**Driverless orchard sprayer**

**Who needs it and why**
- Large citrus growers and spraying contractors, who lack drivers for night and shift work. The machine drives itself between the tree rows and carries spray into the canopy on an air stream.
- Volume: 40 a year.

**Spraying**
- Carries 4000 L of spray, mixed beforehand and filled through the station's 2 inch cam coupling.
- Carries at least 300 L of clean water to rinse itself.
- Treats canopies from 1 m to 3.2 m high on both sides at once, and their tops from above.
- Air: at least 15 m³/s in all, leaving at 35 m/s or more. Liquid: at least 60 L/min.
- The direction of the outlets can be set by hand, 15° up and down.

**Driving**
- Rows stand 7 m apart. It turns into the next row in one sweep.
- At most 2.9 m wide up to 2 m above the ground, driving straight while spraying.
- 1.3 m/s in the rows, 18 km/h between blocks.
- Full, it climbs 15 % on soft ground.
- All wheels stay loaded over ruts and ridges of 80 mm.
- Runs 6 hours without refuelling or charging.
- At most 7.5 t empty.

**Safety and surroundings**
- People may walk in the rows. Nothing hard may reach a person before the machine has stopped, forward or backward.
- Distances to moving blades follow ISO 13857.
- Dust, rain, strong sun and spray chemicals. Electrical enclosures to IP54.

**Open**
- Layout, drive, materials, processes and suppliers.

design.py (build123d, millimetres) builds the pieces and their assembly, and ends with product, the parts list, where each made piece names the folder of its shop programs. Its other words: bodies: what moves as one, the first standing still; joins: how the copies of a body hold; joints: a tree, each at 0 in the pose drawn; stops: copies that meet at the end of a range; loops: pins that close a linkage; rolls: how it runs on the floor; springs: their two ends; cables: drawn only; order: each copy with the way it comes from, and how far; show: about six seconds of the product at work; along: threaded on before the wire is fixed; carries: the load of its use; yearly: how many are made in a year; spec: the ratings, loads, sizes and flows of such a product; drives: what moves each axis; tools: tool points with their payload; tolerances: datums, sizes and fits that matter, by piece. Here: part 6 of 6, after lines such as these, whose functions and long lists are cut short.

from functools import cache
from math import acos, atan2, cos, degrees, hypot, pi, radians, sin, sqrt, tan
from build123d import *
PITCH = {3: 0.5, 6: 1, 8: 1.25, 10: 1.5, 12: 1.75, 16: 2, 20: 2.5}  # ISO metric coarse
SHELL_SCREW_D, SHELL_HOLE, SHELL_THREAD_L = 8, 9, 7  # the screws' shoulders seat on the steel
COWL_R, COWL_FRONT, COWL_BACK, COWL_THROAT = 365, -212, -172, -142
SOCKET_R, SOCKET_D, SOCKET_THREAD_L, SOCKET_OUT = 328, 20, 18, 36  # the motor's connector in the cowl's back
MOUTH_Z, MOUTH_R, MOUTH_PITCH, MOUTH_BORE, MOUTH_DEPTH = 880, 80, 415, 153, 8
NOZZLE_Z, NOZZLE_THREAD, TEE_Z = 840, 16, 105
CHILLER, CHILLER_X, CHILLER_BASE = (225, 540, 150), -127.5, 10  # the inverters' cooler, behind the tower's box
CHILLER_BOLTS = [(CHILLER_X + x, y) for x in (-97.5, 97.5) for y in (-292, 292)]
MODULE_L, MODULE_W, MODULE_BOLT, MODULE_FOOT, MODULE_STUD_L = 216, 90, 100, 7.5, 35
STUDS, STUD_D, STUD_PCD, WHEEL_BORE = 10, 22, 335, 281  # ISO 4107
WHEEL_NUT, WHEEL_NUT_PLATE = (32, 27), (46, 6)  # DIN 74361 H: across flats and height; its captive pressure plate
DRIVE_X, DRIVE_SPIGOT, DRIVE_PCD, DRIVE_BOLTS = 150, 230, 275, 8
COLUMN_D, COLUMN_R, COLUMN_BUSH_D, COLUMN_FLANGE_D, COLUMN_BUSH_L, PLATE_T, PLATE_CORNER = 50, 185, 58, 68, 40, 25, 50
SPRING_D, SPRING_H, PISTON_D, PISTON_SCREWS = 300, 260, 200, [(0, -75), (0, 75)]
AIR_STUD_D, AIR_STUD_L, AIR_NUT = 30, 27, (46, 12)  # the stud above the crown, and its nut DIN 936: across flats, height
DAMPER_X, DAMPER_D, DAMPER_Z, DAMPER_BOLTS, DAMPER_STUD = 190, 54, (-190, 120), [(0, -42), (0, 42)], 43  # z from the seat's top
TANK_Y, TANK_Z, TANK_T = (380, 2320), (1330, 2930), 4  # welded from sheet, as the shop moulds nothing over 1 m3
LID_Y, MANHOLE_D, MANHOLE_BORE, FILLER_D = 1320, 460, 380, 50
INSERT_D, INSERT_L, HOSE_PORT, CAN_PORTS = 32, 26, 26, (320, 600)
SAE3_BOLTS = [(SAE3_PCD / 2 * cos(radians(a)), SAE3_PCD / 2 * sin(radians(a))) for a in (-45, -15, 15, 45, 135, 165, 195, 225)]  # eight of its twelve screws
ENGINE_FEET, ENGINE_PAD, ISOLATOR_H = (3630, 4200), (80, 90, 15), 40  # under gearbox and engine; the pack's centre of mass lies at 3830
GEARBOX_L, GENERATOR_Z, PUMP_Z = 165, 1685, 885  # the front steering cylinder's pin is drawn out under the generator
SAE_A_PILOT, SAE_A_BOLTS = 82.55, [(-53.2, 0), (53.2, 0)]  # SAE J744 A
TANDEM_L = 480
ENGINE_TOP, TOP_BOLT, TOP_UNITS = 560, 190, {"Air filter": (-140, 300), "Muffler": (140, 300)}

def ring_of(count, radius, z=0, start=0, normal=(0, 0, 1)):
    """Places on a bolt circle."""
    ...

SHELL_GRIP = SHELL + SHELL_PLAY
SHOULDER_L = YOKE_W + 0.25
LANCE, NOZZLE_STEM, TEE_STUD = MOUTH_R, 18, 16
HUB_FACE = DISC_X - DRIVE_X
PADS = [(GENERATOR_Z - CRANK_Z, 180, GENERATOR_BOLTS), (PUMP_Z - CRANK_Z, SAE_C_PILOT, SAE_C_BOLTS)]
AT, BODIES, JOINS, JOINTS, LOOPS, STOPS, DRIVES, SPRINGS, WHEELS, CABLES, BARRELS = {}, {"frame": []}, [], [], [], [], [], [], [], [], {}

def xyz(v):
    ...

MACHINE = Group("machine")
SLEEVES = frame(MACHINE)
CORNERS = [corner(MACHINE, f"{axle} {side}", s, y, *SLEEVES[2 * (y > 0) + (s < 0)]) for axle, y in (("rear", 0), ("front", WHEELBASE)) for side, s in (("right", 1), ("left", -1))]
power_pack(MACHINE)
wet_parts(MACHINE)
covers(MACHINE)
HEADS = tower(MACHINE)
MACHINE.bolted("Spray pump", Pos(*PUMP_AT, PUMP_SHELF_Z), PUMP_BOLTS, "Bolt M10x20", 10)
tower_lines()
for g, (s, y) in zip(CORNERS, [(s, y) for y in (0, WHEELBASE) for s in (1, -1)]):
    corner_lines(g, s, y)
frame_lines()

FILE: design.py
STEEL, MILD, PIN_STEEL, STAINLESS = "structural steel S355", "mild steel S235", "alloy steel 42CrMo4", "stainless steel 304"
BRONZE, ALUMINIUM = "phosphor bronze", "aluminium 6061-T6"
ORANGE, DUCT, DUCT_PAINT, BODY, BODY_PAINT = "#e35d0d paint", "#45464c plastic", "#3a3b40 paint", "#24252e plastic", "#24252e paint"


def made(material, finish, *names):
    return {name: {"folder": name.lower().replace(" ", "_"), "material": material, "finish": finish} for name in names}


def bought(name, finish, grams, material="steel", threads=(), **more):
    return {"bought": name, "finish": finish, "material": material, "grams": grams, **({"threads": list(threads)} if threads else {}), **more}


def thread(male, d, start, end, pitch=None):
    return {"male": male, "d": d, "pitch": pitch or PITCH[d], "from": xyz(start), "to": xyz(end)}


def taps(d, places, z, depth=20):
    return [thread(False, d, (x, y, z), (x, y, z - depth)) for x, y in places]


def flat(places):
    return [(at.position.X, at.position.Y) for at in places]


CYLINDER = "hydraulic cylinder 63/32 x 275, 160 bar, with load-holding valves and CANopen position sensor"
ELBOW_CYLINDER = "hydraulic cylinder 50/28 x 260, 160 bar, with load-holding valves and CANopen position sensor"
HUB_DRIVE = "hydraulic wheel drive 9 kNm: two-speed piston motor 60/28 cc 420 bar, planetary reducer 25:1, taper roller bearings, spring brake, speed pickup"
FAN_MOTOR = "frameless motor 130 x 65, 460 V 5.5 kW 9 A at 3600 rpm, with thermistor and keyway"
AIR_SPRING = "rolling-lobe air spring 300 mm, 26 kN at 5.5 bar, with height valve"
DAMPER = "flanged hydraulic shock absorber, stroke 230, 8 kN s/m, with a rubber-bushed stem"
WHEEL = "wheel 10.00VA-24 with traction tyre 13.00-24 G-2, 16 ply, load index 149 A8: 3250 kg at 40 km/h and 4 bar"
A2 = {"material": STAINLESS, "finish": "stainless steel"}
STUD_THREAD = [thread(True, 16, (0, 0, 0), (0, 0, -18))]
FANS, SIDES = [f"fan {k + 1}" for k in range(len(HEADS))], ("right", "left")
spin = lambda turns: {fan: 360 * turns for fan in FANS}
arms = lambda root, elbow: {f"{side} {joint}": angle for side in SIDES for joint, angle in (("root", root), ("elbow", elbow))}
steer = lambda angle: {f"{axle} {side} steering": s * angle for side in SIDES for axle, s in (("front", 1), ("rear", -1))}

product = {
    "name": "Driverless orchard sprayer",
    "yearly": 40,
    "pieces": {
        **made(STEEL, ORANGE, "Rail", "Cross tie", "Brace", "Tail plate", "Tail gusset", "Bumper", "Bumper cap", "Portal plate", "Strut sleeve", "Portal cover",
               "Portal web", "Portal gusset", "Portal floor", "Knuckle boss", "Hood post", "Hood arm", "Hood nose arm", "Portal spacer", "Portal lug", "Bulkhead", "Cradle gusset", "Engine pad", "Deck", "Steering plate", "Lever block", "Lever strap", "Knuckle plate",
               "Knuckle shelf", "Knuckle side", "Spring seat", "Spring crown", "Lower mast", "Foot plate", "Mast sole", "Foot rib", "Mast step", "Mast spigot", "Upper mast",
               "Crosshead", "Mast knee", "Root cheek", "Cylinder lug", "Carrier head", "Carrier ear", "Carrier beam", "Yoke post", "Inner arm tube", "Inner arm plate",
               "Root boss", "Upper chord", "Arm ear", "Outer arm plate", "Lower chord", "Elbow boss"),
        **made(MILD, ORANGE, "Side tray", "Cover stand", "Hood bracket", "Tank pan", "Nut bar", "Pump shelf", "Box", "Box end", "Cabinet end", "Door post", "Box door",
               "Yoke", "Yoke cap", "Low yoke", "Yoke gusset", "Arm gusset", "Cover pad", "Scanner seat"),
        **made(BRONZE, "bronze", "Thrust bush", "Arm bush"),
        **made("steel C45", "chrome", "Guide column", "Sleeve cap"),
        **made(STEEL, "zinc steel", "Eye spacer"),
        **made(PIN_STEEL, "zinc steel", "Lug pin", "Lever pin", "Root pin", "Arm pin", "Fork pin"),
        **made(PIN_STEEL, "chrome", "Strut shaft"),
        **made("rubber NR", "black rubber", "Buffer", "Rebound buffer", "Splash flap"),
        **made(MILD, "grey paint", "Motor guard"),
        **made("FR4", "green plastic", "Valve driver board"),
        **made(STAINLESS, BODY_PAINT, "Tank keel", "Keel boss", "Tank bilge", "Tank baffle", "Tank side", "Tank end", "Tank front", "Front tank rib", "Rear tank rib",
               "Front side rib", "Rear side rib", "Rib pad", "Tank rake", "Tank roof", "Rinse pipe", "Rinse pipe cap", "Fairing post", "Low fairing post"),
        **made("ASA", BODY, "Right fairing", "Left fairing"),
        **made("ASA", "black plastic", "Side bezel"),
        **made("HDPE", "black plastic", "Service tank"),
        **made(MILD, BODY_PAINT, "Side skirt", "Engine panel", "Strut cover", "Cover bearer", "Cover strap"),
        **made(MILD, "black paint", "Grille", "Oil tank", "Oil tank end", "Oil tank side"),
        **made("aluminium 5052-H32", BODY_PAINT, "Hood roof", "Hood shoulder", "Hood slope", "Hood side", "Hood cheek", "Hood nose", "Hood hatch"),
        **made(MILD, DUCT_PAINT, "Motor mount", "Vane", "Fan ring", "Trunnion boss", "Low trunnion boss", "Guard hoop", "Inner guard rib", "Outer guard rib",
               "Guard spoke", "Guard wire"),
        **made("aluminium 6063-T6", "black anodised aluminium", "Motor housing"),
        **made(ALUMINIUM, "black anodised aluminium", "Front shield", "Rear shield"),
        **made(STAINLESS, "stainless steel", "Motor shaft", "Rotor clamp", "Stay swivel", "Stay rod"),
        **made(ALUMINIUM, "aluminium", "Rotor hub"),
        **made("PA6-GF30", "black plastic", "Fan rotor"),
        **made("HDPE", DUCT, "Inlet cowl", "Finger duct"),
        **{f"Bolt {size}": {"bought": f"ISO4017 {size}", **A2} for size in ("M8x12", "M8x16", "M8x20", "M8x25")},
        **{f"Bolt {size}": {"bought": f"ISO4017 {size}"} for size in ("M10x16", "M10x20", "M10x25", "M12x25", "M16x50", "M20x45", "M20x55")},
        **{f"Cap screw {size}": {"bought": f"ISO4762 {size}", **A2} for size in ("M3x6", "M6x12", "M6x20", "M6x30")},
        **{f"Lock nut {size}": {"bought": f"ISO7040 {size}", **A2} for size in ("M6", "M8", "M12")},
        "Lock nut M20": {"bought": "ISO7040 M20"},
        "Button screw": {"bought": "ISO7380 M6x10", **A2},
        "Countersunk screw": {"bought": "ISO10642 M10x40"},
        "Thin nut M16": {"bought": "ISO4035 M16", **A2},
        "Thin nut M20": {"bought": "ISO4035 M20x1.5", **A2},
        "Washer M12": bought("extra large washer ISO 7094 M12, 13.5 x 44 x 4", "blackened steel", 43),
        "Fairing ring": bought("rubber ring 18 x 32 x 4, 40 Shore A", "black rubber", 2.5, "rubber EPDM"),
        "Fairing sleeve": bought("spacer sleeve 13 x 18 x 4.5", "stainless steel", 4, STAINLESS),
        "Bezel sleeve": bought("spacer sleeve 13 x 18 x 7.5", "stainless steel", 7, STAINLESS),
        "Clinch nut": {"bought": "CLINCH M6"},
        "Clinch stud": {"bought": f"STUD M6x{MODULE_STUD_L}"},
        "Standoff": {"bought": "STANDOFF M3x10"},
        "Bearing inner ring": {"bought": "BEARING 6205"},
        "Bearing outer ring": {"bought": "BEARING 6205"},
        "Thin nut M30": bought("thin nut DIN 936 M30 x 1.5", "zinc steel", 105, threads=[thread(False, AIR_STUD_D, (0, 0, 0), (0, 0, AIR_NUT[1]), 1.5)]),
        "Wheel nut": bought("wheel nut DIN 74361 H M22 x 1.5 with captive pressure plate", "zinc steel", 145, threads=[thread(False, STUD_D, (0, 0, 0), (0, 0, WHEEL_NUT[1]), 1.5)]),
        "Flange screw": bought("shoulder screw 8 x 8 M6 with flanged button head", "stainless steel", 6, STAINLESS, [thread(True, 6, (0, 0, -SHELL_GRIP), (0, 0, -SHELL_GRIP - SHELL_THREAD_L))]),
        "Collar tape": bought("self-adhesive tape 20 x 4.5 of closed-cell EPDM foam, 1540 long", "black rubber", 20, "foam"),
        "Hoop tape": bought("self-adhesive tape 20 x 4.5 of closed-cell EPDM foam, 2260 long", "black rubber", 30, "foam"),
        "Wave spring": bought("wave spring for a 52 mm bearing bore, 5 high when free, 250 N at 3", "steel", 6, "spring steel"),
        "Motor plug": bought("keyed motor connector M23, 3 + earth + 2 poles, 800 V 28 A, IP67: panel socket and angled plug", "nickel", 190, "brass",
                             [thread(True, SOCKET_D, (0, 0, 0), (0, 0, -SOCKET_THREAD_L), 1.5)]),
        "Grease nipple": bought("grease nipple DIN 71412 A M6", "zinc steel", 3, threads=[thread(True, 6, (0, 0, 0), (0, 0, -6))]),
        "Back nut": bought("back nut M16 for a nozzle holder", "black plastic", 3, "PP", taps(NOZZLE_THREAD, [(0, 0)], 10, 10)),
        "Door gasket": bought("self-adhesive gasket 30 x 8 of closed-cell EPDM foam", "black rubber", 80, "foam"),
        "Stub seal": {"bought": "ORING 20x2.5", "material": "rubber EPDM"},
        "Cold plate": bought("liquid cold plate 452 x 474 x 12 with two plug-in stubs", "aluminium", 6200, "aluminium"),
        "Inverter cooler": bought("glycol cooler 100 W/K with pump, header tank and two guarded fans, 24 V 8 A", "black paint", 7500, "aluminium", taps(6, CHILLER_BOLTS, 0, CHILLER_BASE)),
        "Shaft seal": bought("lip seal 25 x 47 x 7", "black rubber", 14, "rubber NBR"),
        "Wiper": bought("wiper ring 100 x 112 x 8", "black rubber", 20, "rubber NBR"),
        "Shoulder screw": bought("shoulder screw ISO 7379 20 x 40 M16", "zinc steel", 200, threads=[thread(True, 16, (0, 0, -SHOULDER_L), (0, 0, -SHOULDER_L - 22))]),
        "Key": bought("parallel key DIN 6885 A 6 x 6 x 36", "steel", 10),
        "Stator pin": bought("hardened dowel pin ISO 8734 6 m6 x 16", "stainless steel", 4, "stainless steel 420"),
        "Seat dowel": bought("hardened dowel pin ISO 8734 16 m6 x 50", "steel", 78),
        "Spring pin": bought("slotted spring pin ISO 8752 20 x 160", "blackened steel", 250, "spring steel"),
        "Guide bush": bought("PTFE-lined wrapped bush ISO 3547 100 x 105 x 50", "bronze", 310),
        "Column bush": bought("PTFE-lined flanged bush 50 x 58 x 40 with a wiper lip at each end", "bronze", 260),
        "Upper dust seal": bought("axial lip seal 196 x 210 x 4", "black rubber", 20, "rubber NBR"),
        "Lower dust seal": bought("V-ring 170 x 186 x 8", "black rubber", 35, "rubber NBR"),
        "Damper barrel": bought(DAMPER, "black paint", 3200),
        "Damper rod": bought(DAMPER, "chrome", 1200, threads=[thread(True, 12, (0, 0, PLATE_T - 5), (0, 0, DAMPER_STUD))]),
        "Cable gland": bought("cable gland M16 x 1.5", "nickel", 25, "brass", [thread(True, 16, (0, 0, 0), (0, 0, -10), 1.5)]),
        "Tank insert": bought("spin-weld blind boss with brass thread M12", "black plastic", 35, "HDPE", taps(12, [(0, 0)], 0, INSERT_L - 2)),
        "Stator": bought(FAN_MOTOR, "copper", 5200),
        "Magnet rotor": bought(FAN_MOTOR, "steel", 2000),
        "Nozzle holder": bought("nozzle holder M16 with strainer and anti-drip valve", "black plastic", 45, "PP",
                                [thread(True, NOZZLE_THREAD, (0, 0, 0), (0, 0, -NOZZLE_STEM)), thread(False, 8, (0, 7, -LANCE), (0, 1, -LANCE), 1)]),
        "Nozzle tip": bought("ceramic hollow-cone nozzle, 3 L/min at 10 bar", "yellow plastic", 8, "PP", [thread(True, 8, (0, 0, 0), (0, 0, -5), 1)]),
        "Hose tee": bought("three-way hose distributor with M8 stud", "black plastic", 40, "PP", [thread(True, 8, (0, 0, 0), (0, 0, -TEE_STUD))]),
        "Cylinder barrel": bought(CYLINDER, "black paint", 7500),
        "Cylinder rod": bought(CYLINDER, "chrome", 3400),
        "Elbow cylinder barrel": bought(ELBOW_CYLINDER, ORANGE, 4800),
        "Elbow cylinder rod": bought(ELBOW_CYLINDER, "chrome", 2500),
        "Hub drive case": bought(HUB_DRIVE, "grey paint", 58000, threads=taps(16, flat(ring_of(DRIVE_BOLTS, DRIVE_PCD / 2, 0, 22.5)), 32, 32)),
        "Hub drive hub": bought(HUB_DRIVE, "grey paint", 47000, threads=[thread(True, STUD_D, (x, y, HUB_FACE), (x, y, HUB_FACE + 48), 1.5) for x, y in flat(ring_of(STUDS, STUD_PCD / 2))]),
        "Rim": bought(WHEEL, ORANGE, 56000),
        "Tyre": bought(WHEEL, "#2b2724 rubber", 82000, "rubber NR"),
        "Air spring": bought(AIR_SPRING, "black rubber", 5500, threads=[thread(True, AIR_STUD_D, (0, 0, SPRING_H + PLATE_T - 5), (0, 0, SPRING_H + PLATE_T + AIR_STUD_L), 1.5)]),
        "Air spring piston": bought(AIR_SPRING, "zinc steel", 4000, threads=taps(10, PISTON_SCREWS, 18, 18)),
        "Engine": bought("diesel engine, four cylinders, 98 kW, with alternator, air compressor and fuel stop valve", "dark grey paint", 430000, "cast iron",
                         [thread(False, 10, (x, 0, z), (x, 20, z)) for x, z in SAE3_BOLTS] + taps(8, [(x, y + dy) for x, y in TOP_UNITS.values() for dy in (-TOP_BOLT, TOP_BOLT)], ENGINE_TOP)),
        "Splitter gearbox": bought("pump splitter gearbox SAE 3, two outputs, step-up 1.2, with mounting feet", "grey paint", 95000, "cast iron", taps(12, [(x, y + up) for up, _, bolts in PADS for x, y in bolts], GEARBOX_L)),
        "Generator": bought("permanent-magnet generator 480 V 55 kW", "aluminium", 95000, "aluminium"),
        "Tandem pump": bought("tandem closed-loop piston pump 2 x 55 cc, 420 bar, with charge pump and two cut-off valves that centre it when dead", "black paint", 82000, "cast iron", taps(12, SAE_A_BOLTS, TANDEM_L)),
        "Auxiliary pump": bought("gear pump SAE A 33 cc, 200 bar, with 50 mm suction elbow", "aluminium", 5500, "aluminium"),
        "Isolator": bought("captive engine mount 75 x 40, M12, 300 kg", "black rubber", 500, "steel", [thread(True, 12, (0, 0, 0), (0, 0, -12)), *taps(12, [(0, 0)], ISOLATOR_H, 18)]),
        "Air filter": bought("engine-mounted air cleaner in a steel case", "black paint", 5000),
        "Muffler": bought("engine-mounted exhaust muffler with tailpipe", "stainless steel", 10500, STAINLESS),
        "Air reservoir": bought("air reservoir 20 L for 12.5 bar, with unloader valve 10 bar, safety valve and drain", "black paint", 9600),
        "Cooling pack": bought("cooling pack for water, charge air and oil, 100 kW, with fan shroud", "aluminium", 58000, "aluminium"),
        "Battery": bought("lead battery 24 V 100 Ah with main switch and fuses", "black plastic", 56000, "PP"),
        "Valve block": bought("hydraulic valve block 24 V, ten sections on CAN, with two-speed valve, brake and dump valves that open when dead, relief valve and return filter", "steel", 32000),
        "Rectifier": bought("rectifier 650 V 90 A with 100 A fuses, contactor, brake resistor and insulation monitor", "aluminium", 19000, "aluminium"),
        "Spray pump": bought("six-diaphragm spray pump 280 L/min 20 bar, with hydraulic motor and damper", "grey paint", 46000, "aluminium"),
        "Suction filter": bought("suction filter 2 inch with selector valve for tank, rinse water and fill coupling", "black plastic", 2500, "PP"),
        "Spray valve bank": bought("spray valve bank: pressure filter and relief valve; regulator, rinse valve, flowmeter and pressure sensor on CAN; eight solenoid valves 24 V 0.8 A", "black plastic", 5500, "PP"),
        "Inverter": bought("inverter 650 V DC for a cold plate, 12 A and 24 A peak, with CAN, thermistor input and safe torque off", "aluminium", 2200, "aluminium"),
        "DC distributor": bought("finger-safe DC distribution block 1000 V 100 A, eight ways with 20 A fuses", "grey plastic", 900, "PA6"),
        "Signal hub": bought("fused hub for 24 V, CAN and two safe-torque-off channels, twenty sockets", "black plastic", 550, "PA6"),
        "Fuse box": bought("fuse box 24 V 70 A with CAN junction", "black plastic", 600, "PA6"),
        "Navigation computer": bought("navigation computer 24 V 40 W with tilt sensor", "aluminium", 1900, "aluminium"),
        "Vehicle controller": bought("vehicle controller 24 V, CAN", "black plastic", 1000, "aluminium"),
        "Safety controller": bought("two-channel safety controller 24 V with eight safe outputs of 8 A and an Ethernet switch", "yellow plastic", 950, "aluminium"),
        "Radio modem": bought("radio modem and satellite receiver 24 V", "grey plastic", 700, "aluminium"),
        "Cable entry": bought("cable entry plate IP65 with moulded-on gasket, for twelve grommets", "black plastic", 60, "PA6"),
        "Cabinet entry": bought("cable entry plate IP65 with moulded-on gasket, for twenty-four grommets", "black plastic", 90, "PA6"),
        **{f"Grommet {d} mm": bought(f"slit grommet with strain relief for one cable of {d} mm", "black rubber", 1, "rubber EPDM") for d in (6, 8, 10, 12)},
        "Blind grommet": bought("blind grommet", "black rubber", 1.5, "rubber EPDM"),
        "Laser scanner": bought("outdoor safety laser scanner 270 degrees, 24 V 10 W, two safe outputs and Ethernet", "dark grey paint", 1100, "aluminium"),
        "Stop button": bought("emergency stop button in its box, two channels", "red plastic", 250, "PC"),
        **{f"{place} stop button": bought("emergency stop button 40 mm for a 16 mm hole, two channels", "red plastic", 30, "PC", STUD_THREAD) for place in ("Rear", "Side")},
        "Stop receiver": bought("radio emergency stop receiver 24 V, PL d, two channels that open on a stop or a lost heartbeat", "yellow plastic", 800, "aluminium"),
        "Obstacle lidar": bought("3D obstacle lidar with a hemispherical view, 20 m, 24 V 15 W, two field outputs and Ethernet", "dark grey paint", 900, "aluminium"),
        "Safety edge": bought("foam safety bumper 2280 x 200 x 550 on a slotted aluminium back plate, 385 mm of overtravel, two channels", "black rubber", 22000, "aluminium"),
        "Satellite antenna": bought("satellite antenna", "white plastic", 450, "ASA", STUD_THREAD),
        "Beacon": bought("beacon 24 V 10 W", "#f0a010 plastic", 400, "PC", STUD_THREAD),
        "Radio antenna": bought("radio antenna", "black plastic", 150, "ASA", STUD_THREAD),
        "Tail lamp": bought("tail lamp 24 V 3 W", "red plastic", 200, "PC", STUD_THREAD),
        "Tank lid": bought("weld-in manway 380 with vented lid", "black paint", 6500, STAINLESS),
        "Filler cap": bought("spin-weld filler neck 50 with vented cap", "black plastic", 120, "HDPE"),
        "Sump fitting": bought("flush weld-in tank outlet 50", "stainless steel", 900, STAINLESS),
        "Agitator": bought("weld-in venturi agitator", "stainless steel", 2000, STAINLESS),
        "Hose fitting": bought("spin-weld tank fitting 25", "black plastic", 30, "HDPE"),
        "Suction fitting": bought("spin-weld tank fitting 40", "black plastic", 60, "HDPE"),
        "Fuel outlet": bought("spin-weld tank fitting for a fuel pick-up", "black plastic", 100, "HDPE"),
        "Oil outlet": bought("weld-in tank socket 50", "black paint", 750, MILD),
        "Oil return": bought("weld-in tank socket 25", "black paint", 300, MILD),
        "Oil filler": bought("weld-in filler neck 50 with strainer, dipstick and breather cap", "black paint", 600, MILD),
        "Level sensor": bought("weld-in flush hydrostatic level sensor 24 V, 4 to 20 mA", "stainless steel", 900, STAINLESS),
        "Rinse nozzle": bought("weld-in rotating tank rinse nozzle, 35 L/min at 4 bar", "stainless steel", 300, STAINLESS),
        "Drain tap": bought("ball valve 1/2 inch with lever and bracket, 20 bar", "yellow plastic", 250, "PP"),
        "Fill coupling": bought("cam coupling 2 inch with ball valve and dust cap, for filling and draining", "black plastic", 1100, "PP"),
    },
    "bodies": BODIES,
    "joins": JOINS,
    "tolerances": {"together": [["Strut shaft", "Spring seat"]]},  # the four dowel holes are reamed through both, with the seat screwed down
    "joints": JOINTS,
    "loops": LOOPS,
    "stops": STOPS,
    "springs": SPRINGS,
    "drives": DRIVES,
    "tools": [{"on": f"Finger duct-{k + 1}", "at": g.point((0, 0, MOUTH_Z)), "payload_kg": 0} for k, (g, *_) in enumerate(HEADS) if k > 5]  # the arms carry only their heads
             + [{"on": "Tank keel-1", "at": [0, LID_Y, sum(TANK_Z) / 2], "payload_kg": 4000}],
    "rolls": {"along": [0, 1, 0], "wheels": WHEELS},

    # Rails. 650 V DC, 76 A at most: generator (4 x 25 mm2), rectifier with contactor and 100 A fuses, three single cores of 25 mm2 to the DC distributor in the tower box,
    #   and from there a 20 A fuse and 3 x 2.5 mm2 to each inverter (12 A, 24 A peak). Their 1.35 kW of heat leave by the cold plate and its cooler, 20 K over the air.
    #   Each fan motor (9 A, 18 A peak) has a screened cable of 4 x 1.5 mm2 with a pair for its thermistor, and a keyed connector in its cowl.
    #   The rail floats under an insulation monitor; an earth core in each of its cables bonds generator, box and motors to the frame.
    # 24 V, 70 A: alternator, battery with main switch, its minus and the engine strapped to the frame, fuse box. From there a fused way with CAN goes to each of the
    #   cabinet's five other modules, to the valve block's sections, and to the tower's signal hub; the fuse box also puts the cabinet's valve driver on CAN.
    #   Signal hub: eight inverters, the tower's valve driver, the valve bank's regulator and sensors, the cooler, and the four arm cylinders' position sensors (CANopen).
    #   The cabinet's valve driver switches the spray pump, two-speed and enable valves; the tower's the eight spray valves, 0.8 A each.
    #   Vehicle controller: engine, pumps' swash plates, four wheel speed pickups, four steering sensors, tank level, lamps, beacon.
    #   Navigation computer: the canopy scanner; by Ethernet the other scanners' data and the radio modem, which has the two satellite antennas and a radio antenna.
    #   Safety controller, in: six stop buttons (nose, flanks, tail), the radio stop receiver with its own antenna, the soft bumper, the obstacle lidar, and four level
    #   scanners, two under the bumper and two under the tail. It holds the speed to 1.5 m/s in the rows and 0.5 m/s astern; above that the lidar's field is 8 m long.
    #   Out, each on its own cable and dead on a stop: the cut-off valves of both drive pumps; the brake and dump valves, so that the spring brakes close and the
    #   cylinders stand; the engine's stop valve; the contactor; the cabinet's valve driver; and by the hub every inverter's safe torque off and the tower's valve driver.
    # Oil: 420 bar from the tandem pump to the wheel drives, 160 bar from the valve block to the cylinders and the spray pump, back through the cooler.
    #   A pilot line to each wheel drive shifts it from 60 to 28 cc, that is from 11 to 21 km/h. Air: 10 bar to the springs.
    # Spray: the tank is filled ready mixed, and drained, through the coupling on the left rail.
    #   Of the pump's 280 L/min, 72 go to the 24 nozzles at 10 bar, and the rest stirs the tank. To rinse it, the pump is slowed to 105 L/min for the three rinse nozzles.
    "cables": CABLES,
    "order": MACHINE.steps,
    "carries": [{"on": ["Tank keel-1"], "newtons": 40000}],
    "show": [
        {"move": {**arms(50, -35), **spin(1)}, "seconds": 1.2},
        {"move": {**arms(0, 0), **spin(3)}, "seconds": 1.2},
        {"move": {"roll": 2000, **spin(9)}, "seconds": 2, "steady": True},
        {"move": {**steer(25), **spin(11)}, "seconds": 1},
        {"move": {**steer(0), **spin(13)}, "seconds": 1},
    ],
    "spec": {"grams": 5800000,
             "volts": 650, "ip": 54,
             "flows": [{"of": "air", "bar": 0.01, "in": g.point((120, 120, COWL_THROAT)), "out": g.point((0, 40, MOUTH_Z - 15)), "bore": 60} for g, *_ in HEADS[:1]]},
}
